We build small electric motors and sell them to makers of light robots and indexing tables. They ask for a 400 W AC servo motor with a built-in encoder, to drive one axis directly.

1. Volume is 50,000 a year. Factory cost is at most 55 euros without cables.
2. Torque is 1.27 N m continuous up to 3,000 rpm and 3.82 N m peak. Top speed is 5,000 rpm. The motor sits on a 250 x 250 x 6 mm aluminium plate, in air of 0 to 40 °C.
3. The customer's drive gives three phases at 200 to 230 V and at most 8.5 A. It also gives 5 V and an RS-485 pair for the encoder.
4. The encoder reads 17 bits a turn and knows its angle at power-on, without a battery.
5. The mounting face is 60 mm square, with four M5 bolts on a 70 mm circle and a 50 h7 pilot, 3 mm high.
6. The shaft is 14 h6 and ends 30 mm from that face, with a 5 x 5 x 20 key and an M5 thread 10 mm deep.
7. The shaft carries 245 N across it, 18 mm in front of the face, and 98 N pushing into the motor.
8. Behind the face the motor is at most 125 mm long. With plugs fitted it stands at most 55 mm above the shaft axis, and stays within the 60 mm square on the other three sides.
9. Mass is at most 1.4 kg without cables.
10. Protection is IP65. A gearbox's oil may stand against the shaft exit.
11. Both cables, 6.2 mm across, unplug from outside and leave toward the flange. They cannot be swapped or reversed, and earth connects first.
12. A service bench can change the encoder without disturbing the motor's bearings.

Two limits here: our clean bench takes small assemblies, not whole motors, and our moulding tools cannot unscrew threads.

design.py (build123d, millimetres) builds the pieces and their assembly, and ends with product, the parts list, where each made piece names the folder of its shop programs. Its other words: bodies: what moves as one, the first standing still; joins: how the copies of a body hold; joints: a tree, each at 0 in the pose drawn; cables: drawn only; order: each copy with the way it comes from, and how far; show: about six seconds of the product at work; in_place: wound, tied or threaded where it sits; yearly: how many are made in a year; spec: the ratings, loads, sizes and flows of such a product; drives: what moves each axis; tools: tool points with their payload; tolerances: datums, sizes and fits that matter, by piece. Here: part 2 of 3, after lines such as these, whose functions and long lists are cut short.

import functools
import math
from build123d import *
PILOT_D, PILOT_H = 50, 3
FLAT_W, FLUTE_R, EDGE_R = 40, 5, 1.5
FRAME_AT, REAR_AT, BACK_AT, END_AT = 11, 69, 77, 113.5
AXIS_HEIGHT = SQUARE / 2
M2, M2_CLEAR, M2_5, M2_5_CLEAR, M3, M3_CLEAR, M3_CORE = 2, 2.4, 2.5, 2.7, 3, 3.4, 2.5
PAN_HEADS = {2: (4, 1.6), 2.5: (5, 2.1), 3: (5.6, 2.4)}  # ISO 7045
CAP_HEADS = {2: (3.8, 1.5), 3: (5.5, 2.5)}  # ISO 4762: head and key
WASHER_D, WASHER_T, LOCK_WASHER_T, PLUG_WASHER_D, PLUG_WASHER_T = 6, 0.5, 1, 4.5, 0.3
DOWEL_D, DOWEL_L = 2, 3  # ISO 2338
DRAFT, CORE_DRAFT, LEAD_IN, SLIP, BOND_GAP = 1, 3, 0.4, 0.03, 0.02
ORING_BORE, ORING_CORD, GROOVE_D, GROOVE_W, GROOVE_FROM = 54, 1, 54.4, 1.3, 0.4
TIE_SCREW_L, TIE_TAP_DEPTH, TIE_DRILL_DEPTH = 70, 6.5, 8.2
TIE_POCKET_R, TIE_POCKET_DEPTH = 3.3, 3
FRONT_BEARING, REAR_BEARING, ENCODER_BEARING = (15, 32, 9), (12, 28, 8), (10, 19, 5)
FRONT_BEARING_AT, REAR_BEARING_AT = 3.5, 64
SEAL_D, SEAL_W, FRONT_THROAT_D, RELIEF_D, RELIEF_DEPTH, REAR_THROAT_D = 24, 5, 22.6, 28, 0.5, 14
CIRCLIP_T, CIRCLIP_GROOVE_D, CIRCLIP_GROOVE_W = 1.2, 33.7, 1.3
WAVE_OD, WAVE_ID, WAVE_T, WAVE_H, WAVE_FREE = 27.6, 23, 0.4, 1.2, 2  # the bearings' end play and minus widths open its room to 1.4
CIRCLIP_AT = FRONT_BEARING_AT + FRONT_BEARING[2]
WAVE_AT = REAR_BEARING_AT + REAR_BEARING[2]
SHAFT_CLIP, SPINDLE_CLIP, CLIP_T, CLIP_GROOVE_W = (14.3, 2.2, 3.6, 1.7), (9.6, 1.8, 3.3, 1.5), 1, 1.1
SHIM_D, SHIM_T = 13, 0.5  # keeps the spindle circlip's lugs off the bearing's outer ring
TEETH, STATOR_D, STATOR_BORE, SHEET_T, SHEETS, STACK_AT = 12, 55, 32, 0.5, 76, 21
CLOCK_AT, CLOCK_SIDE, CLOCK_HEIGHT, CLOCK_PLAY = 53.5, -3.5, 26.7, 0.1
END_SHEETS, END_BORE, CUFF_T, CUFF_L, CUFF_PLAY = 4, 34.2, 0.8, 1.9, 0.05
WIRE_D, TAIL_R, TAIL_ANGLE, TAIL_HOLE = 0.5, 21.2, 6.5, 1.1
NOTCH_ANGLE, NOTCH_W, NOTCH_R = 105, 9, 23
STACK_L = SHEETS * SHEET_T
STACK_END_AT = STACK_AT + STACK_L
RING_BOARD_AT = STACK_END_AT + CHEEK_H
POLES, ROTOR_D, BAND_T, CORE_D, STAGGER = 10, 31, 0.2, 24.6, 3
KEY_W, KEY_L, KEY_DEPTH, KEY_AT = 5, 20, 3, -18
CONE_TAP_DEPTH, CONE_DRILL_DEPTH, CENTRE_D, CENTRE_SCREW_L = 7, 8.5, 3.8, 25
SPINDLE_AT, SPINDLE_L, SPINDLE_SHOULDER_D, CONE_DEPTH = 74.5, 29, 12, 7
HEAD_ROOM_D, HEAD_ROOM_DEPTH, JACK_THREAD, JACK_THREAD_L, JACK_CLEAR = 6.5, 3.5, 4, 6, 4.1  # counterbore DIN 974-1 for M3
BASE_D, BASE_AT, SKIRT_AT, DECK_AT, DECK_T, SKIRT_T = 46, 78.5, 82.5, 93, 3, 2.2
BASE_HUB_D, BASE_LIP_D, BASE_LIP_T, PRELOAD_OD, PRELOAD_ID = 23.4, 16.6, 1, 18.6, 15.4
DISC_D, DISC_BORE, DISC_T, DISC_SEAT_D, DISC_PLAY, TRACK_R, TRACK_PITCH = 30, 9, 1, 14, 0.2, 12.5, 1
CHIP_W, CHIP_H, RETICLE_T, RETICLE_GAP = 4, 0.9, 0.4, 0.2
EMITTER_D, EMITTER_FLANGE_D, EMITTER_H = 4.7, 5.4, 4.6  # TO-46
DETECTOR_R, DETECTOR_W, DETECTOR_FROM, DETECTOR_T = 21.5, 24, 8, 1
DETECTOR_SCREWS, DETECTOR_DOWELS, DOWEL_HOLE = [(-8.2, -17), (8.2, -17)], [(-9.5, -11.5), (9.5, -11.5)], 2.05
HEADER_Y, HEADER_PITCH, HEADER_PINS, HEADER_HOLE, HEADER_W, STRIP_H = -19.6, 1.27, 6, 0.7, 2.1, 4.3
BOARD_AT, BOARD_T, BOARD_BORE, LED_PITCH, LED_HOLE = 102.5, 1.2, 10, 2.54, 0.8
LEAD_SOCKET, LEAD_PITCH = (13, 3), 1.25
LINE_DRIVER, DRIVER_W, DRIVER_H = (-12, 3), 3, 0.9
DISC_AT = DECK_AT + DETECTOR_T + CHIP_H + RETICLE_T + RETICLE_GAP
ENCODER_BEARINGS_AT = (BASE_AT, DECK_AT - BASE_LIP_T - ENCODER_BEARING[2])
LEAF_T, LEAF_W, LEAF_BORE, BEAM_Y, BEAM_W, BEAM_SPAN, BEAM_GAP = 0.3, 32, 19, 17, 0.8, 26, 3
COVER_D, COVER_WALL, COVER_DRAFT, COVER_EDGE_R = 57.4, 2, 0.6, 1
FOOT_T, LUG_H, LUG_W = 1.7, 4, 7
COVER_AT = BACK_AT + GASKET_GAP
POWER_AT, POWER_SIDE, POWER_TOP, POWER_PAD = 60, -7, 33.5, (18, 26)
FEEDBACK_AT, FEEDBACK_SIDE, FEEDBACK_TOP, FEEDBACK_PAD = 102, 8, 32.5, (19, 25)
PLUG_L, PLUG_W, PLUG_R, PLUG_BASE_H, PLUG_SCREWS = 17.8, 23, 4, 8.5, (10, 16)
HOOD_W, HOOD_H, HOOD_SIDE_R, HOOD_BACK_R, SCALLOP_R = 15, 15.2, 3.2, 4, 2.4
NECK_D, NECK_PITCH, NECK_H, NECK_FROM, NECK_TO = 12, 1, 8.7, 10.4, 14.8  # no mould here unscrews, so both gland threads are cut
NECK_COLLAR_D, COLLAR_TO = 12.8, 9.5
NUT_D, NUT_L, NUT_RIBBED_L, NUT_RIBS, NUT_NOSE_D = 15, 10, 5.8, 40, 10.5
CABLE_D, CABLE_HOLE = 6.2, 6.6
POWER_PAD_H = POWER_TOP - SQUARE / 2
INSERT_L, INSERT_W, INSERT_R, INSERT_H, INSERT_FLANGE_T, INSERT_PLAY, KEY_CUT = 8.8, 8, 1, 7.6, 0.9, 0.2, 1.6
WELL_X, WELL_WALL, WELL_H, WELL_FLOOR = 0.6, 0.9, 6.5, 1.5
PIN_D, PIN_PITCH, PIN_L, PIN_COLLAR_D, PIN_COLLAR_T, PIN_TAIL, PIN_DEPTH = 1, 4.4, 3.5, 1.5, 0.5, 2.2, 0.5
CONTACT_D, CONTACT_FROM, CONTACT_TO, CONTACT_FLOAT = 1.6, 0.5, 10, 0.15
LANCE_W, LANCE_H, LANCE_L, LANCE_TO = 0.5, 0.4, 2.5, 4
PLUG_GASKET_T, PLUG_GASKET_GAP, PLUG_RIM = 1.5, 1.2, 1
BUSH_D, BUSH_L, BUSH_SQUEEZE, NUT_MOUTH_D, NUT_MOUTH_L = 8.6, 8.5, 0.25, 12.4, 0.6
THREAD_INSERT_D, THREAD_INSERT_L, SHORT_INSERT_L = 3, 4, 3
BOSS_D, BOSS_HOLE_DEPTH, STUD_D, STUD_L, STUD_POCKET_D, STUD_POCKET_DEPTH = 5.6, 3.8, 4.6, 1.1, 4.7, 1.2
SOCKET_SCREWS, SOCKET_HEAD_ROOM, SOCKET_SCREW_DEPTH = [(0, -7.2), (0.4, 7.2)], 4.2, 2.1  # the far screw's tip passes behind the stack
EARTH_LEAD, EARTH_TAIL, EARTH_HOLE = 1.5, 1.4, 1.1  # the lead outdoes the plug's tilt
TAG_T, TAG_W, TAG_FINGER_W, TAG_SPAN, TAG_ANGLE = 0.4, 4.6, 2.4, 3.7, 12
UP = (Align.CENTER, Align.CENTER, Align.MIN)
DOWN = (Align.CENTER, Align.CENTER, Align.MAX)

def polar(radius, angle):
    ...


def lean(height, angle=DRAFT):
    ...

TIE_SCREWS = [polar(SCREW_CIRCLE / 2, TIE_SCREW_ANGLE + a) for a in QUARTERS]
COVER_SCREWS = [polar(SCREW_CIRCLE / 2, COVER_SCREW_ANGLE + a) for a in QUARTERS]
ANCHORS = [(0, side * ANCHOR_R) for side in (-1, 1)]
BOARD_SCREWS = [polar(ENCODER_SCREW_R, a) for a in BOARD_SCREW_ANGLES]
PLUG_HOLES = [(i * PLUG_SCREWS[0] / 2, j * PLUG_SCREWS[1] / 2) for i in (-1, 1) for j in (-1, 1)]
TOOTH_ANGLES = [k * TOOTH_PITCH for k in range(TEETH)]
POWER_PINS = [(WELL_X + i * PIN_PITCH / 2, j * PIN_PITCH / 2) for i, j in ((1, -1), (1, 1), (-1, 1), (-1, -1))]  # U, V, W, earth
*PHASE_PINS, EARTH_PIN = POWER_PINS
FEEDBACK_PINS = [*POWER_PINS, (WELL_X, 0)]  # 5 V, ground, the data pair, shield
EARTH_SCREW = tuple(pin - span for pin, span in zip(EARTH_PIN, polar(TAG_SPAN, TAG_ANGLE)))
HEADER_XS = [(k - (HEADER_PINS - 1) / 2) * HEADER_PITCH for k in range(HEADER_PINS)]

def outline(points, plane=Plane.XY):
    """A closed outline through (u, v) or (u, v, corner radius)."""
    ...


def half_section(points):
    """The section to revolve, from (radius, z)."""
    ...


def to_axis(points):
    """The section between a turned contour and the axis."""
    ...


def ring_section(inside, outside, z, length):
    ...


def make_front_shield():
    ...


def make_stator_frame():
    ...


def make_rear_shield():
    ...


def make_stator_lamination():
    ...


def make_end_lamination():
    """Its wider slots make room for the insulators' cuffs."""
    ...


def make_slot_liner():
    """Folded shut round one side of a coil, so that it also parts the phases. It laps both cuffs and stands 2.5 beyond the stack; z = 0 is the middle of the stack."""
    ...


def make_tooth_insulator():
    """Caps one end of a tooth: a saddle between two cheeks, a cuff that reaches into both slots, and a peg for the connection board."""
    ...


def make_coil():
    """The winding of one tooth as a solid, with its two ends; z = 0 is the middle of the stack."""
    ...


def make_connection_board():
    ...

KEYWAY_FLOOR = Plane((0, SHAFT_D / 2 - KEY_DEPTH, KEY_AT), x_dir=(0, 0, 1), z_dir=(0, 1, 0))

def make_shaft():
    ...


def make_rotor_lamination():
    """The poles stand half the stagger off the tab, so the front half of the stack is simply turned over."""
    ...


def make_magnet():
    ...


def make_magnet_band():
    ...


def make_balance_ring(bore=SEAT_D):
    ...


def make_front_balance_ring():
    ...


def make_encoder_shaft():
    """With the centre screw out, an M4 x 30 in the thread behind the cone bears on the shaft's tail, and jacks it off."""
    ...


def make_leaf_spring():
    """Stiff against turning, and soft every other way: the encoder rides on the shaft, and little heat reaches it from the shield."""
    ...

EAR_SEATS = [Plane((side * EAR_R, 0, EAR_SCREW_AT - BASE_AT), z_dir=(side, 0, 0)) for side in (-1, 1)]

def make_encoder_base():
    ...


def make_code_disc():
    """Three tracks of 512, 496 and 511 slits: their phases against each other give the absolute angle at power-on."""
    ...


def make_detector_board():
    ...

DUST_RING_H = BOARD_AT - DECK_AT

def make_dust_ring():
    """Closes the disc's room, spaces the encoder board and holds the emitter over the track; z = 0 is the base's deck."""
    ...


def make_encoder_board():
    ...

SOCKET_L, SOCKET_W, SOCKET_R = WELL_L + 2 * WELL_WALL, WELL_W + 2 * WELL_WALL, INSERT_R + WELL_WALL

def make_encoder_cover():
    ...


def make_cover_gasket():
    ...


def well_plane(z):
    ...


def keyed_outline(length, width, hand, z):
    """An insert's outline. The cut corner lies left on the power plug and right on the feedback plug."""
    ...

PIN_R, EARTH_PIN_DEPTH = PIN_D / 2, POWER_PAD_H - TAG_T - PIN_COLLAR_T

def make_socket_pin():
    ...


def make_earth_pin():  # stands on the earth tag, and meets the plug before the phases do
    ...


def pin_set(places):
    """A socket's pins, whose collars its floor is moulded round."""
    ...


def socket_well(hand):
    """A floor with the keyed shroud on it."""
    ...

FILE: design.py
def make_power_socket():
    wall, underside = 1.1, Plane.XY.offset(-POWER_PAD_H)
    with BuildPart() as socket:
        with BuildSketch(underside):
            RectangleRounded(*POWER_PAD, 0.6)
        extrude(amount=POWER_PAD_H, taper=DRAFT)
        # hollow below, over the earth screw
        with BuildSketch(underside):
            RectangleRounded(POWER_PAD[0] - 2 * wall, POWER_PAD[1] - 2 * wall, 0.6)
        extrude(amount=POWER_PAD_H - WELL_FLOOR, taper=DRAFT, mode=Mode.SUBTRACT)
        add(socket_well(1))
        # the plug's screws end in blind inserts, whose bosses stand in the frame as studs; the socket's own screws lie under the gasket
        with BuildSketch(underside):
            with GridLocations(0, PLUG_SCREWS[1], 1, 2):
                Rectangle(POWER_PAD[0] - wall, BOSS_D - 1)
            with Locations(*PLUG_HOLES):
                Circle(BOSS_D / 2)
            with Locations(*SOCKET_SCREWS):
                Circle(SOCKET_HEAD_ROOM / 2 + WELL_WALL)
        extrude(amount=POWER_PAD_H - WELL_FLOOR)
        with Locations(*PLUG_HOLES):
            with Locations((0, 0, -POWER_PAD_H)):
                Cone(STUD_D / 2 - 0.1, STUD_D / 2, STUD_L, align=DOWN)
            Cone(THREAD_INSERT_D / 2 - lean(BOSS_HOLE_DEPTH, COVER_DRAFT), THREAD_INSERT_D / 2, BOSS_HOLE_DEPTH, align=DOWN, mode=Mode.SUBTRACT)
        with Locations(*SOCKET_SCREWS):
            Cylinder(SOCKET_HEAD_ROOM / 2, SOCKET_SCREW_DEPTH, align=DOWN, mode=Mode.SUBTRACT)
            Cylinder(M2_CLEAR / 2, POWER_PAD_H, align=DOWN, mode=Mode.SUBTRACT)
        add(pin_set(PHASE_PINS), mode=Mode.SUBTRACT)
        with Locations((*EARTH_SCREW, -POWER_PAD_H)):
            head, high = PAN_HEADS[M2_5]
            Cone(head / 2 + 0.2, head / 2, TAG_T + high + 0.15, align=UP, mode=Mode.SUBTRACT)
        with Locations(Location((*EARTH_PIN, -WELL_FLOOR), (180, 0, 0))):
            CounterSinkHole(EARTH_HOLE / 2, PIN_D, counter_sink_angle=90)
        with BuildSketch(Plane.YZ):  # a heel closes the gap over the frame's rounded edge
            with Locations((-POWER_PAD[1] / 2, -POWER_PAD_H)):
                Rectangle(wall, 0.6, align=(Align.MIN, Align.MAX))
                Circle(EDGE_R, align=(Align.MIN, Align.MAX), mode=Mode.SUBTRACT)
        extrude(amount=POWER_PAD[0] / 2 - 0.6, both=True)
    return socket.part


def make_feedback_socket():
    with BuildPart() as socket:
        add(socket_well(-1))
        add(pin_set(FEEDBACK_PINS), mode=Mode.SUBTRACT)
    return socket.part


def contact_places(pins):
    """Each contact's lance points outward, away from its neighbour."""
    return [Location((x, y, 0), (0, 0, 180 * (x < WELL_X))) for x, y in pins]


FLANGE_Z = INSERT_H - INSERT_FLANGE_T


def plug_insert(pins, hand):
    with BuildPart() as insert:
        extrude(keyed_outline(INSERT_L, INSERT_W, hand, FLANGE_Z), amount=INSERT_PLAY - FLANGE_Z, taper=COVER_DRAFT)
        chamfer(insert.edges().group_by(Axis.Z)[0], LEAD_IN)
        with BuildSketch(well_plane(FLANGE_Z)):
            RectangleRounded(SOCKET_L + INSERT_PLAY, SOCKET_W + INSERT_PLAY, SOCKET_R)
        extrude(amount=INSERT_FLANGE_T, taper=COVER_DRAFT)
        with Locations(*pins):
            Hole((CONTACT_D + CONTACT_FLOAT) / 2)  # the contacts float, and so find their pins
        with BuildSketch(Plane.XY.offset(LANCE_TO)):  # each contact's lance latches under the end of a groove
            with Locations(*contact_places(pins)):
                Rectangle(CONTACT_D / 2 + LANCE_H, LANCE_W + 0.1, align=(Align.MIN, Align.CENTER))
        extrude(amount=-LANCE_TO, taper=-COVER_DRAFT, mode=Mode.SUBTRACT)
    return insert.part


def make_power_insert():
    return plug_insert(POWER_PINS, 1)


def make_feedback_insert():
    return plug_insert(FEEDBACK_PINS, -1)


TAG_HOLES = [((0, 0), M2_5_CLEAR), ((0, TAG_SPAN), EARTH_HOLE)]


def make_earth_tag():
    with BuildPart() as tag:
        with BuildSketch() as shape:
            Circle(TAG_W / 2)
            SlotCenterPoint((0, TAG_SPAN / 2), (0, 0), TAG_FINGER_W)
            fillet(shape.vertices().filter_by_position(Axis.Y, 1, TAG_W / 2), 0.5)
            for place, diameter in TAG_HOLES:
                with Locations(place):
                    Circle(diameter / 2, mode=Mode.SUBTRACT)
        extrude(amount=TAG_T)
    return tag.part


# The gland's axis, pointing the way the cable leaves
NECK = Plane((0, 0, NECK_H), x_dir=(0, -1, 0), z_dir=(-1, 0, 0))
NECK_THREAD_FROM = COLLAR_TO + NECK_PITCH


@functools.cache
def wiring_room():
    """The room for the cores inside a plug."""
    with BuildPart() as room:
        with BuildSketch():
            SlotOverall(14, 9.4)
        extrude(amount=HOOD_H - 2, taper=DRAFT)
        fillet(room.edges().group_by(Axis.Z)[-1], 1.5)
    return room.part


def make_plug_shell():
    end, slope = PLUG_L / 2, lean(HOOD_H)
    with BuildPart() as hood:
        extrude(outline([(-HOOD_W / 2, 0), (HOOD_W / 2, 0), (HOOD_W / 2 - slope, HOOD_H, HOOD_SIDE_R),
                         (slope - HOOD_W / 2, HOOD_H, HOOD_SIDE_R)], Plane.YZ), amount=end, both=True)
        extrude(outline([(-end, 0), (end, 0), (end - slope, HOOD_H, HOOD_BACK_R), (slope - end, HOOD_H)], Plane.XZ),
                amount=HOOD_W, both=True, mode=Mode.INTERSECT)
        fillet(hood.faces().sort_by(Axis.X)[0].edges().sort_by(Axis.Z)[1:], 1.2)
    with BuildPart() as shell:
        with BuildSketch():
            RectangleRounded(PLUG_L, PLUG_W, PLUG_R)
        extrude(amount=PLUG_BASE_H, taper=DRAFT)
        fillet(shell.edges().group_by(Axis.Z)[-1], 1)
        add(hood.part)
        with BuildSketch(Plane.XY.offset(PLUG_BASE_H)):  # scallops for the screw heads; the rear ones run out at the back
            for x, y in PLUG_HOLES:
                run = (x + 2, y) if x > 0 else (x, y * 1.2)
                SlotCenterPoint(run, (x, y), 2 * SCALLOP_R)
        extrude(amount=HOOD_H, taper=-DRAFT, mode=Mode.SUBTRACT)
        with Locations((0.3, 0, HOOD_H)):  # name panel
            Box(2.4, 7.6, 0.2, align=DOWN, mode=Mode.SUBTRACT)
        with BuildSketch(NECK.offset(end - 1.5)):  # a collar runs from the hood up to the nut
            Circle(NECK_COLLAR_D / 2)
            Trapezoid(NECK_COLLAR_D + 2 * lean(NECK_H), NECK_H, 90 - DRAFT, align=(Align.CENTER, Align.MAX))
        extrude(amount=COLLAR_TO - end + 1.5)
        with BuildSketch(NECK.offset(end - 1.5)):
            Circle(NECK_D / 2)
        extrude(amount=NECK_TO - end + 1.5)
        chamfer(shell.edges().sort_by(Axis.X)[0], 0.6)
        # gasket recess, wiring room, the pocket for shroud and insert, coring and the cable's way
        with BuildSketch():
            RectangleRounded(PLUG_L - 2 * PLUG_RIM, PLUG_W - 2 * PLUG_RIM, PLUG_R - PLUG_RIM)
        extrude(amount=PLUG_GASKET_GAP, mode=Mode.SUBTRACT)
        add(wiring_room(), mode=Mode.SUBTRACT)
        with BuildSketch(well_plane(0)):
            RectangleRounded(SOCKET_L + 2 * INSERT_PLAY, SOCKET_W + 2 * INSERT_PLAY, SOCKET_R)
        extrude(amount=INSERT_H, taper=COVER_DRAFT, mode=Mode.SUBTRACT)
        with BuildSketch():
            with Locations((0, -8.2), (0, 8.2)):
                RectangleRounded(5, 2.2, 0.6)
        extrude(amount=WELL_H, taper=DRAFT, mode=Mode.SUBTRACT)
        with Locations(*PLUG_HOLES):
            Hole(M2_CLEAR / 2)
        with BuildSketch(NECK):
            Circle(CABLE_HOLE / 2)
        extrude(amount=NECK_FROM, taper=-COVER_DRAFT, mode=Mode.SUBTRACT)
        with BuildSketch(NECK.offset(NECK_FROM)):
            Circle(BUSH_D / 2)
        extrude(amount=NECK_TO - NECK_FROM, taper=-COVER_DRAFT, mode=Mode.SUBTRACT)
    return shell.part


def make_plug_gasket():  # bonded into the shell by its flat back, at z = 0
    with BuildPart() as gasket:
        with BuildSketch() as rim:
            RectangleRounded(PLUG_L - 2.6 * PLUG_RIM, PLUG_W - 2.4 * PLUG_RIM, PLUG_R - 1.3 * PLUG_RIM)
        extrude(amount=PLUG_GASKET_T)
        with BuildSketch(Plane.XY.offset(PLUG_GASKET_GAP - 0.2)):  # leaves a sealing bead round the rim and round each screw
            add(rim.sketch)
            offset(amount=-0.8)
            with Locations(*PLUG_HOLES):
                Circle(M2_CLEAR / 2 + 1, mode=Mode.SUBTRACT)
        extrude(amount=PLUG_GASKET_T, mode=Mode.SUBTRACT)
        with BuildSketch():
            with Locations((WELL_X, 0)):
                RectangleRounded(SOCKET_L + 2 * INSERT_PLAY, SOCKET_W + 2 * INSERT_PLAY, SOCKET_R)
            with Locations(*PLUG_HOLES):
                Circle(M2_CLEAR / 2)
        extrude(amount=PLUG_GASKET_T, mode=Mode.SUBTRACT)
    return gasket.part


NUT_THREAD_L = NECK_TO - NECK_FROM + NECK_PITCH
NUT_CORE_R, NUT_CORE_L = (NECK_D - NECK_PITCH) / 2, NUT_THREAD_L + 1.6 * NECK_PITCH
NUT_MOUTH = [(NUT_MOUTH_D / 2, 0), (NUT_MOUTH_D / 2, NUT_MOUTH_L)]
NUT_CONE = [(NUT_CORE_R, NUT_CORE_L), (BUSH_D / 2 + 0.2, NUT_CORE_L), (CABLE_HOLE / 2, NUT_L - 0.8), (CABLE_HOLE / 2, NUT_L)]


def make_gland_nut():
    with BuildPart() as nut:
        with BuildSketch():
            Circle(NUT_D / 2)
            with PolarLocations(NUT_D / 2, NUT_RIBS):
                Rectangle(0.5, 0.5, rotation=45, mode=Mode.SUBTRACT)
        extrude(amount=NUT_RIBBED_L, taper=COVER_DRAFT)
        revolve(to_axis([(NUT_D / 2 - 0.45, NUT_RIBBED_L), (NUT_NOSE_D / 2, NUT_L, 0.8)]), Axis.Z)
        # M12 x 1, then the cone that closes the bush on the cable
        revolve(to_axis([*NUT_MOUTH, (NECK_D / 2, NUT_MOUTH_L), (NECK_D / 2, NUT_THREAD_L), (NUT_CORE_R, NUT_THREAD_L), *NUT_CONE]),
                Axis.Z, mode=Mode.SUBTRACT)
    return nut.part


def make_cable_bush():
    with BuildPart() as bush:
        revolve(half_section([(CABLE_D / 2, 0), (BUSH_D / 2 + BUSH_SQUEEZE, 0), (BUSH_D / 2 + BUSH_SQUEEZE, BUSH_L - 1),
                              (BUSH_D / 2 - 0.45, BUSH_L), (CABLE_D / 2, BUSH_L)]), Axis.Z)
    return bush.part


# ---------------------------------------------------------------- bought parts

def ball_race(bearing):
    """A deep groove bearing's pitch radius and ball radius."""
    return (bearing[0] + bearing[1]) / 4, 0.15 * (bearing[1] - bearing[0])


def make_inner_ring(bearing):
    pitch, ball = ball_race(bearing)
    with BuildPart() as ring:
        revolve(ring_section(bearing[0], 2 * pitch - 1.2 * ball, 0, bearing[2]), Axis.Z)
        chamfer(ring.edges().filter_by(GeomType.CIRCLE).group_by(SortBy.RADIUS)[0], 0.3)
        with Locations((0, 0, bearing[2] / 2)):
            Torus(pitch, ball + SLIP, mode=Mode.SUBTRACT)
    return ring.part


def make_outer_ring(bearing):
    """With its two shields, and the balls as one ring."""
    (_, outside, width), (pitch, ball) = bearing, ball_race(bearing)
    with BuildPart() as ring:
        revolve(ring_section(2 * pitch + 1.2 * ball, outside, 0, width), Axis.Z)
        chamfer(ring.edges().filter_by(GeomType.CIRCLE).group_by(SortBy.RADIUS)[-1], 0.3)
        for z in (0.3, width - 0.6):
            revolve(ring_section(2 * pitch - ball, outside - 1, z, 0.3), Axis.Z)
        with Locations((0, 0, width / 2)):
            Torus(pitch, ball)
    return ring.part


def make_screw(thread, length):
    head, high = PAN_HEADS[thread]
    with BuildPart() as screw:
        revolve(to_axis([(thread / 2, -length), (thread / 2, 0), (head / 2, 0), (head / 2, high, 0.6 * high)]), Axis.Z)
        for plane in (Plane.XZ, Plane.YZ):
            extrude(outline([(-thread / 2, high), (0, 0.3 * high), (thread / 2, high)], plane), amount=thread / 8, both=True, mode=Mode.SUBTRACT)
    return screw.part


def make_cap_screw(thread, length):
    head, key = CAP_HEADS[thread]
    with BuildPart() as screw:
        revolve(to_axis([(thread / 2, -length), (thread / 2, 0), (head / 2, 0), (head / 2, thread, thread / 10)]), Axis.Z)
        with BuildSketch(Plane.XY.offset(thread)):
            RegularPolygon(key / 2, 6, major_radius=False)
        extrude(amount=-0.55 * thread, mode=Mode.SUBTRACT)
    return screw.part


def make_dowel():
    with BuildPart() as dowel:
        Cylinder(DOWEL_D / 2, DOWEL_L, align=UP)
        chamfer(dowel.edges().filter_by(GeomType.CIRCLE), 0.2)
    return dowel.part


def make_washer(thread, outside, thick):
    with BuildPart() as washer:
        revolve(ring_section(thread + 0.2, outside, 0, thick), Axis.Z)
    return washer.part


def make_lock_washer():
    with BuildPart() as washer:
        revolve(ring_section(3.1, 5.6, 0, LOCK_WASHER_T), Axis.Z)
        with Locations(Location((2.8, 0, LOCK_WASHER_T / 2), (30, 0, 0))):
            Box(2.8, 0.2, 4, mode=Mode.SUBTRACT)
    return washer.part


def make_thread_insert(length):
    with BuildPart() as insert:
        revolve(ring_section(M2, THREAD_INSERT_D, -length, length), Axis.Z)
    return insert.part


def make_key():
    with BuildPart() as key:
        with BuildSketch():
            SlotOverall(KEY_L, KEY_W)
        extrude(amount=KEY_W)
        chamfer(key.edges().filter_by(Plane.XY), 0.3)
    return key.part


def make_circlip():
    outer, lug, width, hole, gap = CIRCLIP_GROOVE_D / 2, 5.4, 3.2, 2.5, 6.6
    reach, across = outer - lug + hole, gap / 2 + hole
    turn = math.asin(across / reach)
    with BuildPart() as ring:
        with BuildSketch():
            Circle(outer + width)
            with Locations((0, -0.2 * width)):
                Circle(outer - 0.8 * width, mode=Mode.SUBTRACT)
            with Locations(Rot(0, 0, math.degrees(turn))), Locations((-gap / 4, -outer)):
                Rectangle(2 * hole + gap / 2, 2 * lug)
            mirror(about=Plane.YZ)
            Circle(outer, mode=Mode.INTERSECT)
            Rectangle(gap, 2 * outer, align=(Align.CENTER, Align.MAX), mode=Mode.SUBTRACT)
            with Locations(*[(side * across, -reach * math.cos(turn)) for side in (-1, 1)]):
                Circle(hole / 2, mode=Mode.SUBTRACT)
        extrude(amount=CIRCLIP_T)
    return ring.part


def make_shaft_circlip(groove, width, lug, hole):
    inner, across = groove / 2, 1.9 * hole
    with BuildPart() as ring:
        with BuildSketch():
            with Locations((0, 0.2 * width)):
                Circle(inner + 0.8 * width)
            with Locations((0, -inner - lug / 2)):
                Rectangle(2 * (across + hole), lug + inner)
            Circle(inner + lug, mode=Mode.INTERSECT)
            Circle(inner, mode=Mode.SUBTRACT)
            Rectangle(2 * (across - hole), groove, align=(Align.CENTER, Align.MAX), mode=Mode.SUBTRACT)
            with Locations(*[(side * across, -math.sqrt((inner + lug - hole) ** 2 - across ** 2)) for side in (-1, 1)]):
                Circle(hole / 2, mode=Mode.SUBTRACT)
        extrude(amount=CLIP_T)
    return ring.part


PRELOAD_AT = ENCODER_BEARINGS_AT[0] + ENCODER_BEARING[2]


def make_preload_spring():
    """A crest-to-crest wave spring, drawn as a plain tube of its fitted height."""
    with BuildPart() as spring:
        revolve(ring_section(PRELOAD_ID, PRELOAD_OD, 0, ENCODER_BEARINGS_AT[1] - PRELOAD_AT), Axis.Z)
    return spring.part


def make_wave_washer():
    """Drawn halfway between its free and its fitted height, into the floor that it presses on."""
    wave = ((WAVE_H + WAVE_FREE) / 2 - WAVE_T) / 2
    rims = [Edge.make_spline([(*polar(d / 2, a), wave + polar(wave, 3 * a)[0]) for a in range(0, 360, 10)], periodic=True) for d in (WAVE_ID, WAVE_OD)]
    with BuildPart() as washer:
        extrude(Face.make_surface_from_curves(*rims), amount=WAVE_T, dir=(0, 0, 1))
    return washer.part


def make_lip_seal():
    """Its closed back, at z = 0, lies on the seat's floor: the lip faces the oil or water outside."""
    shaft, outer = FRONT_BEARING[0] / 2, SEAL_D / 2
    with BuildPart() as seal:
        revolve(half_section([(shaft + 1, 0), (outer - 0.3, 0), (outer, 0.5), (outer, SEAL_W - 0.5), (outer - 0.3, SEAL_W), (outer - 1.2, SEAL_W),
                              (outer - 1.2, 1.4), (shaft + 1.6, 1.4), (shaft + 1.6, SEAL_W - 0.3), (shaft + 1.1, SEAL_W - 0.3),
                              (shaft, 3.6), (shaft + 1, 1.4)]), Axis.Z)
    return seal.part


def make_oring():
    with BuildPart() as ring:
        Torus((ORING_BORE + ORING_CORD) / 2, ORING_CORD / 2)
    return ring.part


def make_emitter():
    with BuildPart() as led:
        revolve(to_axis([(EMITTER_FLANGE_D / 2, 0), (EMITTER_FLANGE_D / 2, 0.3), (EMITTER_D / 2, 0.3), (EMITTER_D / 2, EMITTER_H - 1),
                         (2, EMITTER_H - 1), (2, EMITTER_H, 0.9)]), Axis.Z)
        with GridLocations(LED_PITCH, 0, 2, 1):
            Cylinder(0.25, BOARD_T + 0.8, align=DOWN)
    return led.part


def make_detector_chip():
    with BuildPart() as chip:
        Box(CHIP_W, CHIP_W, CHIP_H, align=UP)
    return chip.part


def make_line_driver():
    with BuildPart() as driver:
        Box(DRIVER_W, DRIVER_W, DRIVER_H, align=UP)
    return driver.part


def make_reticle():
    with BuildPart() as reticle:
        Box(CHIP_W, CHIP_W, RETICLE_T, align=UP)
        with Locations((0, 0, RETICLE_T)), GridLocations(0.7, TRACK_PITCH, 4, 3):  # four gratings a track, each drawn as one window
            Box(0.5, 0.6 * TRACK_PITCH, 0.05, align=DOWN, mode=Mode.SUBTRACT)
    return reticle.part


def make_stacking_header():
    body = DUST_RING_H - DETECTOR_T - STRIP_H - 0.4
    with BuildPart() as header:
        Box(HEADER_PINS * HEADER_PITCH, HEADER_W, body, align=UP)
        with Locations(*[(x, 0, -DETECTOR_T - 0.3) for x in HEADER_XS]):
            Box(0.4, 0.4, DETECTOR_T + body + 3.8, align=UP)
    return header.part


def make_socket_strip():
    with BuildPart() as strip:
        Box(HEADER_PINS * HEADER_PITCH + 0.4, HEADER_W, STRIP_H, align=DOWN)
        with Locations(*[(x, 0) for x in HEADER_XS]):
            Box(0.4, 0.2, BOARD_T + 1, align=UP)
            with Locations((0, 0, -STRIP_H)):
                Box(0.6, 0.4, STRIP_H - 0.5, align=UP, mode=Mode.SUBTRACT)
    return strip.part


LEAD_H, LEAD_PLUG_OUT = 2.1, 4.3  # JST GH: the wires' height over the board, and the plug's back from the socket's middle


def make_lead_socket():
    with BuildPart() as socket:
        Box(9.5, 4, 2 * LEAD_H, align=UP)
        with Locations((0, -0.6, LEAD_H)):
            Box(7.5, 4, 2.8, mode=Mode.SUBTRACT)
    return socket.part


def make_lead_plug():
    with BuildPart() as plug:
        with Locations((0, -LEAD_PLUG_OUT, LEAD_H)):
            Box(7.52, 5.7, 2.8, align=(Align.CENTER, Align.MIN, Align.CENTER))
    return plug.part


def make_plug_contact():
    with BuildPart() as contact:
        with Locations((0, 0, CONTACT_FROM)):
            Cylinder(CONTACT_D / 2, CONTACT_TO - CONTACT_FROM, align=UP)
            Cylinder(PIN_D / 2, PIN_L + EARTH_LEAD, align=UP, mode=Mode.SUBTRACT)
        with Locations((CONTACT_D / 2, 0, INSERT_H)):  # a wing stops it on the insert
            Box(2 * LANCE_H, LANCE_W, 0.5, align=UP)
        root, tip = CONTACT_D / 2 - 0.05, CONTACT_D / 2 + LANCE_H
        extrude(outline([(root - 0.15, LANCE_TO - LANCE_L), (root, LANCE_TO - LANCE_L), (tip, LANCE_TO), (tip - 0.15, LANCE_TO)], Plane.XZ),
                amount=LANCE_W / 2, both=True)
    return contact.part


DRIVE_PLUG_H, DRIVE_PLUG_L, DRIVE_PLUG_PITCH = 9.8, 22, 4.2


def make_drive_plug(columns):
    """A two-row nylon plug for the drive's end of a cable, which enters at z = 0."""
    with BuildPart() as plug:
        Box(columns * DRIVE_PLUG_PITCH + 1.4, DRIVE_PLUG_H, DRIVE_PLUG_L, align=UP)
        fillet(plug.edges().filter_by(Axis.Z), 0.8)
        with Locations((0, 0, DRIVE_PLUG_L)), GridLocations(DRIVE_PLUG_PITCH, DRIVE_PLUG_PITCH, columns, 2):
            Box(3.4, 3.4, 10, align=DOWN, mode=Mode.SUBTRACT)
        with Locations((0, DRIVE_PLUG_H / 2, DRIVE_PLUG_L - 5)):
            Box(3.4, 2.6, 3)
    return plug.part


BUNDLE_PITCH = CABLE_D - 0.2  # the ties bite into the jackets


def make_cable_tie(width, thick, head, angle):
    """Drawn closed round the two cables, with its head toward that angle and its tail cut short."""
    side = math.copysign(BUNDLE_PITCH / 2, polar(1, angle)[0])
    with BuildPart() as tie:
        with Locations(Location((side, 0, 0), (0, 0, angle))), Locations((BUNDLE_PITCH / 2 + 0.2 + head[0] / 2, 0)):
            Box(*head)
            fillet(tie.edges(), 0.8)
            with Locations((head[0] / 2, 0)):
                Box(3, thick, width)
        with BuildSketch():
            SlotCenterToCenter(BUNDLE_PITCH, BUNDLE_PITCH + 2 * thick)
            SlotCenterToCenter(BUNDLE_PITCH, BUNDLE_PITCH, mode=Mode.SUBTRACT)
        extrude(amount=width / 2, both=True)
    return tie.part


# ---------------------------------------------------------------- places in the product

MOTOR = Location(Plane((0, 0, AXIS_HEIGHT), x_dir=(0, 1, 0), z_dir=(1, 0, 0)))
POWER = Pos(POWER_AT, POWER_SIDE, AXIS_HEIGHT + POWER_TOP)
FEEDBACK = Pos(FEEDBACK_AT, FEEDBACK_SIDE, AXIS_HEIGHT + FEEDBACK_TOP)
PLUGS = (POWER, FEEDBACK)
GLAND = Location(NECK.offset(NECK_FROM))
TIE_SEAT_AT, LUG_AT = BACK_AT - TIE_POCKET_DEPTH, COVER_AT + LUG_H
WASHER_SEATS = [(TIE_SEAT_AT, p) for p in TIE_SCREWS] + [(LUG_AT, p) for p in COVER_SCREWS]
WASHERS_T = WASHER_T + LOCK_WASHER_T
MAGNETS = [(row, k * 360 / POLES + (row - 0.5) * STAGGER) for row in (0, 1) for k in range(POLES)]
SHEETS_AT = [STACK_AT + k * SHEET_T for k in range(SHEETS)]
CHIP_AT = DECK_AT + DETECTOR_T
OVER, UPSIDE_DOWN = Rot(0, 180, 0), Rot(180, 0, 0)
NEAR_TIE = Plane((32.5, -3.5, 73.5), x_dir=(0, 5, 1), z_dir=(20, 1, -4))
FAR_TIE = Plane((-17.5, 113, 21), x_dir=(9, -6.5, 12), z_dir=(15.5, 15, -3.5))
POWER_END = Plane((13, 65, DRIVE_PLUG_H / 2), x_dir=(1, -1, 0), z_dir=(-1, -1, 0))
FEEDBACK_END = Plane((22, 56, DRIVE_PLUG_H / 2), x_dir=(1, 0, 0), z_dir=(0, -1, 0))


def on_axis(station, place=(0, 0), turn=0):
    return MOTOR * Location((*place, station), (0, 0, turn))


if __name__ == "__main__":
    stator_lamination, end_lamination, rotor_lamination = make_stator_lamination(), make_end_lamination(), make_rotor_lamination()
    liner, insulator, coil, magnet = make_slot_liner(), make_tooth_insulator(), make_coil(), make_magnet()
    oring, dowel, lock_washer = make_oring(), make_dowel(), make_lock_washer()
    washer, plug_washer = make_washer(M3, WASHER_D, WASHER_T), make_washer(M2, PLUG_WASHER_D, PLUG_WASHER_T)
    small_inner, small_outer = make_inner_ring(ENCODER_BEARING), make_outer_ring(ENCODER_BEARING)
    shell, nut, bush, plug_gasket = make_plug_shell(), make_gland_nut(), make_cable_bush(), make_plug_gasket()
    pin, contact = make_socket_pin(), make_plug_contact()
    screw, cap_screw, thread_insert = functools.cache(make_screw), functools.cache(make_cap_screw), functools.cache(make_thread_insert)
    assembly = Compound(children=[
        on_axis(0) * make_front_shield(),  # Front shield-1
        on_axis(FRAME_AT) * make_stator_frame(),  # Stator frame-1
        on_axis(REAR_AT) * make_rear_shield(),  # Rear shield-1
        on_axis(FRAME_AT + GROOVE_FROM + GROOVE_W / 2) * oring,  # O-ring-1
        on_axis(REAR_AT - GROOVE_FROM - GROOVE_W / 2) * oring,  # O-ring-2
        *[on_axis(TIE_SEAT_AT + WASHERS_T, p) * screw(M3, TIE_SCREW_L) for p in TIE_SCREWS],  # Tie screw
        *[on_axis(station, p) * washer for station, p in WASHER_SEATS],  # Washer
        *[on_axis(station + WASHER_T, p) * lock_washer for station, p in WASHER_SEATS],  # Spring lock washer

        on_axis(CLOCK_AT, (CLOCK_SIDE, CLOCK_HEIGHT)) * Rot(-90, 0, 0) * dowel,  # Stator dowel-1
        *[on_axis(station) * stator_lamination for station in SHEETS_AT[END_SHEETS:-END_SHEETS]],  # Stator lamination
        *[on_axis(station) * end_lamination for station in SHEETS_AT[:END_SHEETS] + SHEETS_AT[-END_SHEETS:]],  # Stator end lamination
        *[on_axis(STACK_AT + STACK_L / 2, turn=a) * Rot(flip, 0, 0) * liner for flip in (0, 180) for a in TOOTH_ANGLES],  # Slot liner
        *[on_axis(STACK_AT, turn=a) * UPSIDE_DOWN * insulator for a in TOOTH_ANGLES],  # Tooth insulator
        *[on_axis(STACK_END_AT, turn=a) * insulator for a in TOOTH_ANGLES],  # Tooth insulator
        *[on_axis(STACK_AT + STACK_L / 2, turn=a) * coil for a in TOOTH_ANGLES],  # Stator coil
        on_axis(RING_BOARD_AT) * make_connection_board(),  # Connection board-1
        on_axis(0) * make_shaft(),  # Rotor shaft-1
        on_axis(0) * Location(KEYWAY_FLOOR) * make_key(),  # Parallel key-1
        *[on_axis(station + SHEET_T) * OVER * rotor_lamination for station in SHEETS_AT[:SHEETS // 2]],  # Rotor lamination
        *[on_axis(station) * rotor_lamination for station in SHEETS_AT[SHEETS // 2:]],  # Rotor lamination
        *[on_axis(STACK_AT + row * STACK_L / 2, turn=a) * magnet for row, a in MAGNETS],  # Rotor magnet
        on_axis(STACK_AT) * make_magnet_band(),  # Magnet band-1
        on_axis(STACK_AT) * OVER * make_front_balance_ring(),  # Front balance ring-1
        on_axis(STACK_END_AT) * make_balance_ring(),  # Balance ring-1
        on_axis(FRONT_BEARING_AT) * make_inner_ring(FRONT_BEARING),  # Front bearing inner ring-1
        on_axis(FRONT_BEARING_AT) * make_outer_ring(FRONT_BEARING),  # Front bearing outer ring-1
        on_axis(REAR_BEARING_AT) * make_inner_ring(REAR_BEARING),  # Rear bearing inner ring-1
        on_axis(REAR_BEARING_AT) * make_outer_ring(REAR_BEARING),  # Rear bearing outer ring-1
        on_axis(CIRCLIP_AT) * make_circlip(),  # Circlip-1
        on_axis(FRONT_BEARING_AT - CLIP_T) * make_shaft_circlip(*SHAFT_CLIP),  # Shaft circlip-1
        on_axis(WAVE_AT) * make_wave_washer(),  # Wave washer-1
        on_axis(SEAL_W - PILOT_H) * OVER * make_lip_seal(),  # Shaft seal-1
        on_axis(BACK_AT) * make_leaf_spring(),  # Leaf spring-1
        *[on_axis(BACK_AT + LEAF_T, p) * screw(M2_5, 5) for p in ANCHORS],  # Base screw with thread lock
        on_axis(BASE_AT) * make_encoder_base(),  # Encoder base-1
        *[on_axis(BASE_AT) * Location(ear.offset(LEAF_T)) * screw(M2_5, 5) for ear in EAR_SEATS],  # Base screw with thread lock
        *[on_axis(station) * small_inner for station in ENCODER_BEARINGS_AT],  # Encoder bearing inner ring
        *[on_axis(station) * small_outer for station in ENCODER_BEARINGS_AT],  # Encoder bearing outer ring
        on_axis(PRELOAD_AT) * make_preload_spring(),  # Preload spring-1
        on_axis(BASE_AT - SHIM_T) * make_washer(ENCODER_BEARING[0], SHIM_D, SHIM_T),  # Spindle shim-1
        on_axis(BASE_AT - SHIM_T - CLIP_T) * make_shaft_circlip(*SPINDLE_CLIP),  # Spindle circlip-1
        on_axis(SPINDLE_AT) * make_encoder_shaft(),  # Encoder shaft-1
        on_axis(SPINDLE_AT + SPINDLE_L - HEAD_ROOM_DEPTH) * cap_screw(M3, CENTRE_SCREW_L),  # Centre screw with thread lock-1
        on_axis(DISC_AT) * make_code_disc(),  # Code disc-1
        *[on_axis(CHIP_AT - DOWEL_L, p) * dowel for p in DETECTOR_DOWELS],  # Detector dowel
        on_axis(DECK_AT) * make_detector_board(),  # Detector board-1
        on_axis(CHIP_AT, (0, -TRACK_R)) * make_detector_chip(),  # Detector chip-1
        on_axis(CHIP_AT + CHIP_H, (0, -TRACK_R)) * make_reticle(),  # Reticle-1
        *[on_axis(CHIP_AT, p) * screw(M2, 4) for p in DETECTOR_SCREWS],  # Detector screw with thread lock
        on_axis(CHIP_AT, (0, HEADER_Y)) * make_stacking_header(),  # Stacking header-1
        on_axis(DECK_AT) * make_dust_ring(),  # Dust ring-1
        on_axis(BOARD_AT, (0, HEADER_Y)) * make_socket_strip(),  # Socket strip-1
        on_axis(BOARD_AT, (0, -TRACK_R)) * UPSIDE_DOWN * make_emitter(),  # Emitter-1
        on_axis(BOARD_AT) * make_encoder_board(),  # Encoder board-1
        *[on_axis(BOARD_AT + BOARD_T, p) * screw(M2, 14) for p in BOARD_SCREWS],  # Board screw with thread lock
        on_axis(BOARD_AT + BOARD_T, LEAD_SOCKET) * make_lead_socket(),  # Lead socket-1
        on_axis(BOARD_AT + BOARD_T, LEAD_SOCKET) * make_lead_plug(),  # Lead plug-1
        on_axis(BOARD_AT + BOARD_T, LINE_DRIVER) * make_line_driver(),  # Line driver-1
        on_axis(BACK_AT) * make_cover_gasket(),  # Cover gasket-1
        on_axis(COVER_AT) * make_encoder_cover(),  # Encoder cover-1
        *[on_axis(LUG_AT + WASHERS_T, p) * screw(M3, 12) for p in COVER_SCREWS],  # Cover screw
        *[FEEDBACK * Pos(*p) * thread_insert(THREAD_INSERT_L) for p in PLUG_HOLES],  # Thread insert
        POWER * make_power_socket(),  # Power socket-1
        *[POWER * Pos(*p) * thread_insert(SHORT_INSERT_L) for p in PLUG_HOLES],  # Short thread insert
        *[POWER * Pos(*p, -SOCKET_SCREW_DEPTH) * cap_screw(M2, 4) for p in SOCKET_SCREWS],  # Socket screw with thread lock
        FEEDBACK * make_feedback_socket(),  # Feedback socket-1
        *[POWER * Pos(*p, -PIN_DEPTH) * pin for p in PHASE_PINS],  # Socket pin
        *[FEEDBACK * Pos(*p, -PIN_DEPTH) * pin for p in FEEDBACK_PINS],  # Socket pin
        POWER * Pos(*EARTH_PIN, -EARTH_PIN_DEPTH) * make_earth_pin(),  # Earth pin-1
        POWER * Location((*EARTH_SCREW, -POWER_PAD_H), (0, 0, TAG_ANGLE - 90)) * make_earth_tag(),  # Earth tag-1
        POWER * Pos(*EARTH_SCREW, TAG_T - POWER_PAD_H) * screw(M2_5, 4),  # Earth screw with thread lock-1
        POWER * make_power_insert(),  # Power plug insert-1
        FEEDBACK * make_feedback_insert(),  # Feedback plug insert-1
        *[POWER * place * contact for place in contact_places(POWER_PINS)],  # Plug contact
        *[FEEDBACK * place * contact for place in contact_places(FEEDBACK_PINS)],  # Plug contact
        *[plug * Pos(0, 0, PLUG_GASKET_GAP) * UPSIDE_DOWN * plug_gasket for plug in PLUGS],  # Plug gasket
        *[plug * shell for plug in PLUGS],  # Plug shell
        *[plug * GLAND * bush for plug in PLUGS],  # Cable bush
        *[plug * GLAND * nut for plug in PLUGS],  # Gland nut
        *[POWER * Pos(*p, PLUG_BASE_H) * plug_washer for p in PLUG_HOLES],  # Plug washer
        *[POWER * Pos(*p, PLUG_BASE_H + PLUG_WASHER_T) * screw(M2, 12) for p in PLUG_HOLES],  # Power plug screw with thread lock
        *[FEEDBACK * Pos(*p, PLUG_BASE_H) * screw(M2, 12) for p in PLUG_HOLES],  # Feedback plug screw with thread lock
        Location(NEAR_TIE) * make_cable_tie(4.8, 1.3, (5.6, 7, 7), 135),  # Wide cable tie-1
        Location(FAR_TIE) * make_cable_tie(3.6, 1.2, (4.6, 5.5, 5.5), -65),  # Narrow cable tie-1
        Location(POWER_END) * make_drive_plug(2),  # Drive power plug-1
        Location(FEEDBACK_END) * make_drive_plug(3),  # Drive feedback plug-1
    ])


# ---------------------------------------------------------------- wiring

REAR, FRONT, ABOVE, BELOW = (1, 0, 0), (-1, 0, 0), (0, 0, 1), (0, 0, -1)


def spot(place, x=0, y=0, z=0):
    return tuple((place * Pos(x, y, z)).position)


def cable(diameter, finish, *stops):
    """A cable through (point, direction); a bare point takes its direction from its neighbours."""
    points = [Vector(s[0] if len(s) == 2 else s) for s in stops]
    ways = [Vector(s[1]) if len(s) == 2 else (points[k + 1] - points[k]).normalized() + (points[k] - points[k - 1]).normalized()
            for k, s in enumerate(stops)]
    return {"d": diameter, "finish": finish, "through": [["housing", list(p), list(w.normalized())] for p, w in zip(points, ways)]}


def in_tie(tie, side, way):
    return spot(Location(tie), side * BUNDLE_PITCH / 2), tuple(way * tie.z_dir)


def gland_run(plug):
    return [(spot(plug, -reach, 0, NECK_H), FRONT) for reach in (JACKET_END, NECK_FROM + NUT_L)]


def core(plug, pin, place, diameter, colour):
    """A core from its contact to its place in the jacket's end; those of the rear contacts arch over the others."""
    start = (spot(plug, *pin, CONTACT_TO - 0.1), (-1, 0, 0.8)) if pin[0] > WELL_X else (spot(plug, pin[0] - CONTACT_D / 2, pin[1], NECK_H + 0.3), FRONT)
    arch = [(spot(plug, pin[0] - PIN_PITCH, 0.8 * pin[1], CONTACT_TO + 1.2), FRONT)] * (pin[0] > WELL_X)
    return cable(diameter, f"{colour} plastic", start, *arch, (spot(plug, -JACKET_END, place[0], NECK_H + place[1]), FRONT))


def round_axis(station, radius, start, stop):
    """Stops on an arc about the motor's axis, anticlockwise as seen from behind."""
    count = math.ceil((stop - start) / 45)
    angles = [start + k * (stop - start) / count for k in range(count + 1)]
    return [(spot(on_axis(station, polar(radius, a))), (0, *polar(1, a + 90))) for a in angles]


def phase_lead(k, pin, pad_angle, colour):
    """From its pin through the board's notch, round in the rear shield's hollow, and into its pad from behind."""
    notch = polar(NOTCH_R + 2.9, NOTCH_ANGLE + (5, -3.5, -7.5)[k])
    return cable(1.2, f"{colour} plastic", (spot(POWER, *pin, -TAIL_DEPTH), BELOW), (spot(on_axis(RING_BOARD_AT + 0.9, notch)), (1, 0, (-1, -1, -0.3)[k])),
                 *round_axis(REAR_AT + (0.3, 1.8, 1.2)[k], TAIL_R + 1.4 * k, NOTCH_ANGLE + (27, 20, 24)[k], pad_angle - 14),
                 (spot(on_axis(RING_BOARD_AT + BOARD_T, polar(TAIL_R, pad_angle))), FRONT))


def encoder_lead(k, pin, colour):
    """One wire from the feedback socket to the lead plug. A loop behind the board lets the cover stand 60 mm off while it is plugged in."""
    side, plug_back = LEAD_SOCKET[0] + (k - 2) * LEAD_PITCH, LEAD_SOCKET[1] - LEAD_PLUG_OUT
    return cable(0.8, f"{colour} plastic", (spot(FEEDBACK, *pin, -TAIL_DEPTH), BELOW),
                 (spot(FEEDBACK, pin[0] + 2.2, pin[1] - 1, -TAIL_DEPTH - 5), (1, -0.5, -0.8)), *round_axis(LOOP_AT + k % 2, LOOP_R + k, 110, 300),
                 (spot(on_axis(BOARD_AT + BOARD_T + LEAD_H, (side, plug_back))), ABOVE))


JACKET_END, TAIL_DEPTH, LOOP_AT, LOOP_R = 9, PIN_DEPTH + PIN_COLLAR_T + PIN_TAIL, 109, 18
PHASE_COLOURS, SIGNAL_COLOURS = ("red", "white", "black", "green-yellow"), ("red", "black", "blue", "violet", "grey")
POWER_CORES = [(-1, 1.3), (1, 1.3), (1.4, -0.5), (-1.4, -0.5)]
SIGNAL_CORES = [*POWER_CORES, (0, 0)]


def copies(name, count, first=1):
    return [f"{name}-{k}" for k in range(first, first + count)]


def put(names, way=None, travel=30):
    step = {"put": [names] if isinstance(names, str) else names}
    return {**step, "from": list(way), "travel": travel} if way else step


def made(folder, material, finish, **more):
    return {"folder": folder, "material": material, "finish": finish, **more}


def bought(name, material, finish, grams, **more):
    return {"bought": name, "material": material, "finish": finish, "grams": grams, **more}


def rounds(*faces):
    """Toleranced round faces, each as (radius, z, band)."""
    return {"features": [{"at": [radius, 0, z], "size": band} for radius, z, band in faces]}


def bearing_rings(name, k=1):
    return [f"{name} bearing inner ring-{k}", f"{name} bearing outer ring-{k}"]


def stacked(sheets):
    return [put(sheets[0]), *[put(sheet, REAR, 5) for sheet in sheets[1:]]]


LOCATING_BEARING, FLOATING_BEARING = "deep groove ball bearing 6002-2Z C3, 15 x 32 x 9", "deep groove ball bearing 6001-2Z C3, 12 x 28 x 8"
SPINDLE_BEARING = "deep groove ball bearing 6800-2Z C3, 10 x 19 x 5"
RESIN, BLACK = "PBT-GF30 V0", "#2a2b2d plastic"
STATOR_STACK = [*copies("Stator end lamination", END_SHEETS), *copies("Stator lamination", SHEETS - 2 * END_SHEETS),
                *copies("Stator end lamination", END_SHEETS, END_SHEETS + 1)]
ROTOR_STACK = copies("Rotor lamination", SHEETS)
COILS, INSULATORS, LINERS = copies("Stator coil", TEETH), copies("Tooth insulator", 2 * TEETH), copies("Slot liner", 2 * TEETH)
ROTOR_MAGNETS, BALANCE_RINGS = copies("Rotor magnet", len(MAGNETS)), ["Front balance ring-1", "Balance ring-1"]

product = {
    "name": "AC servo motor 400 W with encoder",
    "yearly": 50000,
    "pieces": {
        "Front shield": made("front_shield", "aluminium A380", "aluminium"),
        "Stator frame": made("stator_frame", "aluminium 6063-T6", "black paint"),
        "Rear shield": made("rear_shield", "aluminium A380", "aluminium"),
        "Stator lamination": made("stator_lamination", "electrical steel M400-50A", "steel"),
        "Stator end lamination": made("end_lamination", "electrical steel M400-50A", "steel"),
        "Tooth insulator": made("tooth_insulator", RESIN, "white plastic"),
        "Connection board": made("connection_board", "FR4", "green"),
        "Rotor shaft": made("rotor_shaft", "steel C45", "bright steel"),
        "Rotor lamination": made("rotor_lamination", "electrical steel M400-50A", "steel"),
        "Balance ring": made("balance_ring", "brass C360", "brass"),
        "Front balance ring": made("front_balance_ring", "brass C360", "brass"),
        "Leaf spring": made("leaf_spring", "stainless spring steel 301", "stainless steel"),
        "Encoder base": made("encoder_base", "aluminium A380", "aluminium"),
        "Encoder shaft": made("encoder_shaft", "stainless steel 303", "stainless steel"),
        "Detector board": made("detector_board", "FR4", "green"),
        "Dust ring": made("dust_ring", RESIN, BLACK),
        "Encoder board": made("encoder_board", "FR4", "green"),
        "Cover gasket": made("cover_gasket", "rubber NBR", "black rubber"),
        "Encoder cover": made("encoder_cover", RESIN, BLACK),
        "Power socket": made("power_socket", RESIN, BLACK),
        "Feedback socket": made("feedback_socket", RESIN, BLACK),
        "Socket pin": made("socket_pin", "brass C260", "gold"),
        "Earth pin": made("earth_pin", "brass C260", "gold"),
        "Earth tag": made("earth_tag", "brass C260", "tin"),
        "Power plug insert": made("power_insert", RESIN, BLACK),
        "Feedback plug insert": made("feedback_insert", RESIN, BLACK),
        "Plug gasket": made("plug_gasket", "rubber NBR", "black rubber"),
        "Cable bush": made("cable_bush", "rubber NBR", "dark red rubber"),
        "Plug shell": made("plug_shell", RESIN, BLACK, threads=[
            {"male": True, "d": NECK_D, "pitch": NECK_PITCH, "from": [-NECK_TO, 0, NECK_H], "to": [-NECK_THREAD_FROM, 0, NECK_H]}]),
        "Gland nut": made("gland_nut", RESIN, BLACK, threads=[
            {"male": False, "d": NECK_D, "pitch": NECK_PITCH, "from": [0, 0, NUT_MOUTH_L], "to": [0, 0, NUT_THREAD_L]}]),
        # the wire is bought and the coil wound in place; it is drawn as one solid
        "Stator coil": bought("enamelled copper wire 0.5 mm, class F, 60 turns wound on the tooth", "copper", "copper", 10.4),
        "Slot liner": bought("aramid slot insulation paper 0.2 mm, creased", "card", "#e8dcb0 plastic", 0.16),
        "Rotor magnet": bought("NdFeB arc magnet N45SH, 19 x 8.3 x 3, nickel plated", "NdFeB", "nickel", 3.2),
        "Magnet band": bought("aramid roving, wound wet with epoxy on the magnets, 0.2 thick", "aramid", "#c9a94a plastic", 1, flexible=True),
        "Front bearing inner ring": bought(LOCATING_BEARING, "bearing steel", "bright steel", 9),
        "Front bearing outer ring": bought(LOCATING_BEARING, "bearing steel", "bright steel", 22),
        "Rear bearing inner ring": bought(FLOATING_BEARING, "bearing steel", "bright steel", 6),
        "Rear bearing outer ring": bought(FLOATING_BEARING, "bearing steel", "bright steel", 16),
        "Encoder bearing inner ring": bought(SPINDLE_BEARING, "bearing steel", "bright steel", 1.5),
        "Encoder bearing outer ring": bought(SPINDLE_BEARING, "bearing steel", "bright steel", 4),
        "Circlip": bought("bore circlip DIN 472 32 x 1.2, groove 33.7 x 1.3", "spring steel", "blackened spring steel", 2.3),
        "Shaft circlip": bought("shaft circlip DIN 471 15 x 1, groove 14.3 x 1.1", "spring steel", "blackened spring steel", 0.72),
        "Spindle circlip": bought("shaft circlip DIN 471 10 x 1, groove 9.6 x 1.1", "spring steel", "blackened spring steel", 0.43),
        "Spindle shim": bought("bearing shim ring for a 10 mm shaft, 13 x 0.5, hardened", "spring steel", "bright steel", 0.2),
        "Preload spring": bought("crest-to-crest wave spring for a 19 bore, free height 6.3, 31 N at 3.5", "spring steel", "bright steel", 0.5),
        "Wave washer": bought("wave spring washer for bearing 6001, 27.6 x 23 x 0.4, free height 2, 45 N at 1.4",
                              "spring steel", "bright steel", 0.57, flexible=True),
        "Shaft seal": bought("rotary shaft seal 15 x 24 x 5, type A, fkm", "rubber FKM", "black rubber", 3.5),
        "O-ring": {"bought": "ORING 54x1"},
        "Parallel key": bought("parallel key DIN6885 A 5 x 5 x 20, steel C45", "steel C45", "bright steel", 3.7),
        "Stator dowel": {"bought": "ISO2338 2x3"},
        "Detector dowel": {"bought": "ISO2338 2x3"},
        "Code disc": bought("chromium on glass encoder disc 30 x 9 x 1, three nonius tracks, 17 bit absolute", "glass", "clear", 1.6),
        "Reticle": bought("chromium on glass reticle 4 x 4 x 0.4, three tracks", "glass", "clear", 0.02),
        "Detector chip": bought("optical nonius encoder chip, QFN 4 x 4, 5 V, 125 C", "epoxy", "black plastic", 0.04),
        "Emitter": bought("infrared point source LED with collimating lens, TO-46, 850 nm, 50 mA, 125 C", "steel", "nickel", 0.3),
        "Stacking header": bought("board stacking pin header 1 x 6, pitch 1.27, body 3.8 mm", "PA6", "black plastic", 0.2),
        "Socket strip": bought("pin header, female 1x6, 1.27 mm pitch, 4.3 mm high", "PA6", "black plastic", 0.15),
        "Lead socket": bought("JST GH socket SM05B-GHS-TB, 5 way", "PA6", "white plastic", 0.2),
        "Lead plug": bought("JST GH keyed plug GHR-05V-S, 5 way", "PA6", "white plastic", 0.1),
        "Line driver": bought("RS-485 transceiver, DFN-8 3 x 3, 5 V, 125 C", "epoxy", "black plastic", 0.02),
        "Plug contact": bought("crimp socket contact for 1 mm pins, with locking lance, gold plated, 10 A", "phosphor bronze", "gold", 0.14),
        "Thread insert": {"bought": "INSERT M2x4"},
        "Short thread insert": {"bought": "INSERT M2x3"},
        "Tie screw": bought("through bolt M3 x 70, cross recessed pan head, class 8.8", "zinc steel", "zinc steel", 4, threads=[
            {"male": True, "d": M3, "pitch": 0.5, "from": [0, 0, 18 - TIE_SCREW_L], "to": [0, 0, -TIE_SCREW_L]}]),
        "Cover screw": {"bought": "ISO7045 M3x12"},
        "Base screw with thread lock": {"bought": "ISO7045 M2.5x5"},
        "Centre screw with thread lock": {"bought": "ISO4762 M3x25"},
        "Board screw with thread lock": {"bought": "ISO7045 M2x14"},
        "Detector screw with thread lock": {"bought": "ISO7045 M2x4"},
        "Earth screw with thread lock": {"bought": "ISO7045 M2.5x4"},
        "Socket screw with thread lock": {"bought": "ISO4762 M2x4"},
        "Power plug screw with thread lock": {"bought": "ISO7045 M2x12"},
        "Feedback plug screw with thread lock": {"bought": "ISO7045 M2x12"},
        "Washer": bought("small washer ISO 7092 M3, 3.2 x 6 x 0.5, captive on its screw", "zinc steel", "zinc steel", 0.08),
        "Plug washer": bought("small washer ISO 7092 M2, 2.2 x 4.5 x 0.3, captive on its screw", "zinc steel", "zinc steel", 0.03),
        "Spring lock washer": bought("spring lock washer M3, DIN 7980, square section, 3.1 x 5.6 x 1", "zinc steel", "zinc steel", 0.1),
        "Wide cable tie": bought("nylon tie 4.8 wide, closed round two cables", "pa66", "natural white nylon", 0.6),
        "Narrow cable tie": bought("nylon tie 3.6 wide, closed round two cables", "pa66", "natural white nylon", 0.4),
        "Drive power plug": bought("nylon plug 4 way, pitch 4.2, 600 V 9 A", "pa66", "natural white nylon", 2.5),
        "Drive feedback plug": bought("nylon plug 6 way, pitch 4.2", "pa66", "natural white nylon", 3.5),
    },
    "bodies": {
        "housing": ["Front shield-1"],
        "rotor": ["Rotor shaft-1", "Parallel key-1", *ROTOR_STACK, *ROTOR_MAGNETS, "Magnet band-1", *BALANCE_RINGS, "Shaft circlip-1",
                  "Front bearing inner ring-1", "Rear bearing inner ring-1", "Encoder shaft-1", "Centre screw with thread lock-1", "Code disc-1",
                  *copies("Encoder bearing inner ring", 2), "Spindle shim-1", "Spindle circlip-1"],
    },
    "joins": [
        # the stacks leave their dies interlocked; the frame is shrunk on at 200 C
        *[[piece, "Stator frame-1", "press"] for piece in (*STATOR_STACK, "Stator dowel-1")],
        *[[sheet, "Rotor shaft-1", "press"] for sheet in ROTOR_STACK],
        # the impregnating varnish bonds liners, insulators and coils
        *[[piece, coil, "glue"] for piece, coil in zip(LINERS + INSULATORS, 4 * COILS)],
        *[[cap, STATOR_STACK[0 if k < TEETH else -1], "glue"] for k, cap in enumerate(INSULATORS)],
        *[[coil, "Connection board-1", "solder"] for coil in COILS],
        *[[magnet, BALANCE_RINGS[row], "glue"] for magnet, (row, _) in zip(ROTOR_MAGNETS, MAGNETS)],
        *[[magnet, "Magnet band-1", "glue"] for magnet in ROTOR_MAGNETS],
        *[[piece, "Rotor shaft-1", "press"] for piece in (*BALANCE_RINGS, "Front bearing inner ring-1", "Rear bearing inner ring-1", "Parallel key-1")],
        ["Front bearing outer ring-1", "Front shield-1", "glue"],  # a slip fit with retaining compound leaves the bearing its clearance
        ["Circlip-1", "Front shield-1", "snap"],
        ["Shaft circlip-1", "Rotor shaft-1", "snap"],
        ["Shaft seal-1", "Front shield-1", "press"],  # its rubber case is 0.2 over the size that is drawn
        *[[ring, "Encoder shaft-1", "press"] for ring in copies("Encoder bearing inner ring", 2)],
        ["Spindle circlip-1", "Encoder shaft-1", "snap"],
        ["Encoder shaft-1", "Rotor shaft-1", "press"],  # the cone, drawn up by the centre screw at 0.8 N m, carries 3 N m
        # retaining compound, which cures while the spring holds the outer rings apart
        *[[ring, "Encoder base-1", "glue"] for ring in copies("Encoder bearing outer ring", 2)],
        ["Code disc-1", "Encoder shaft-1", "glue"],  # centred by its tracks on the turning spindle, then cured by UV
        *[[dowel, "Encoder base-1", "press"] for dowel in copies("Detector dowel", 2)],
        *[[part, "Detector board-1", "solder"] for part in ("Stacking header-1", "Detector chip-1")],
        ["Reticle-1", "Detector chip-1", "glue"],  # set under a camera to the board's dowel holes, and to height from its underside
        *[[part, "Encoder board-1", "solder"] for part in ("Socket strip-1", "Emitter-1", "Lead socket-1", "Line driver-1")],
        ["Lead plug-1", "Lead socket-1", "press"],  # it latches, and is released by a finger
        *[[insert, "Encoder cover-1", "press"] for insert in copies("Thread insert", 4)],  # knurled and set hot
        *[[insert, "Power socket-1", "press"] for insert in copies("Short thread insert", 4)],
        # neutral silicone seals both sockets and the earth pin, and coats the phases' solder joints
        ["Feedback socket-1", "Encoder cover-1", "glue"],
        ["Power socket-1", "Stator frame-1", "glue"],
        ["Power socket-1", "Earth pin-1", "glue"],
        *[["Power socket-1", pin, "overmould"] for pin in copies("Socket pin", 3)],
        *[["Feedback socket-1", pin, "overmould"] for pin in copies("Socket pin", 5, 4)],
        ["Earth tag-1", "Earth pin-1", "solder"],
        *[[contact, "Power plug insert-1", "snap"] for contact in copies("Plug contact", 4)],
        *[[contact, "Feedback plug insert-1", "snap"] for contact in copies("Plug contact", 5, 5)],
        *[[piece, "Plug shell-1", "glue"] for piece in ("Power plug insert-1", "Plug gasket-1")],
        *[[piece, "Plug shell-2", "glue"] for piece in ("Feedback plug insert-1", "Plug gasket-2")],
    ],
    "joints": [{"name": "shaft", "type": "hinge", "on": "housing", "moves": "rotor", "at": [0, 0, AXIS_HEIGHT], "axis": [1, 0, 0]}],
    # 1.27 N m at 2.6 A up to 3000 rpm, on a 250 x 250 x 6 aluminium plate; 3.82 N m at 7 A cold or 7.9 A hot; 5000 rpm at most
    "drives": [{"joint": "shaft", "by": ["Stator coil-1", "Rotor magnet-1"], "rated": 1.27, "peak": 3.82, "speed": 30000, "brake": False}],
    "tools": [{"on": "Rotor shaft-1", "at": [KEY_AT, 0, AXIS_HEIGHT], "payload_kg": 25}],
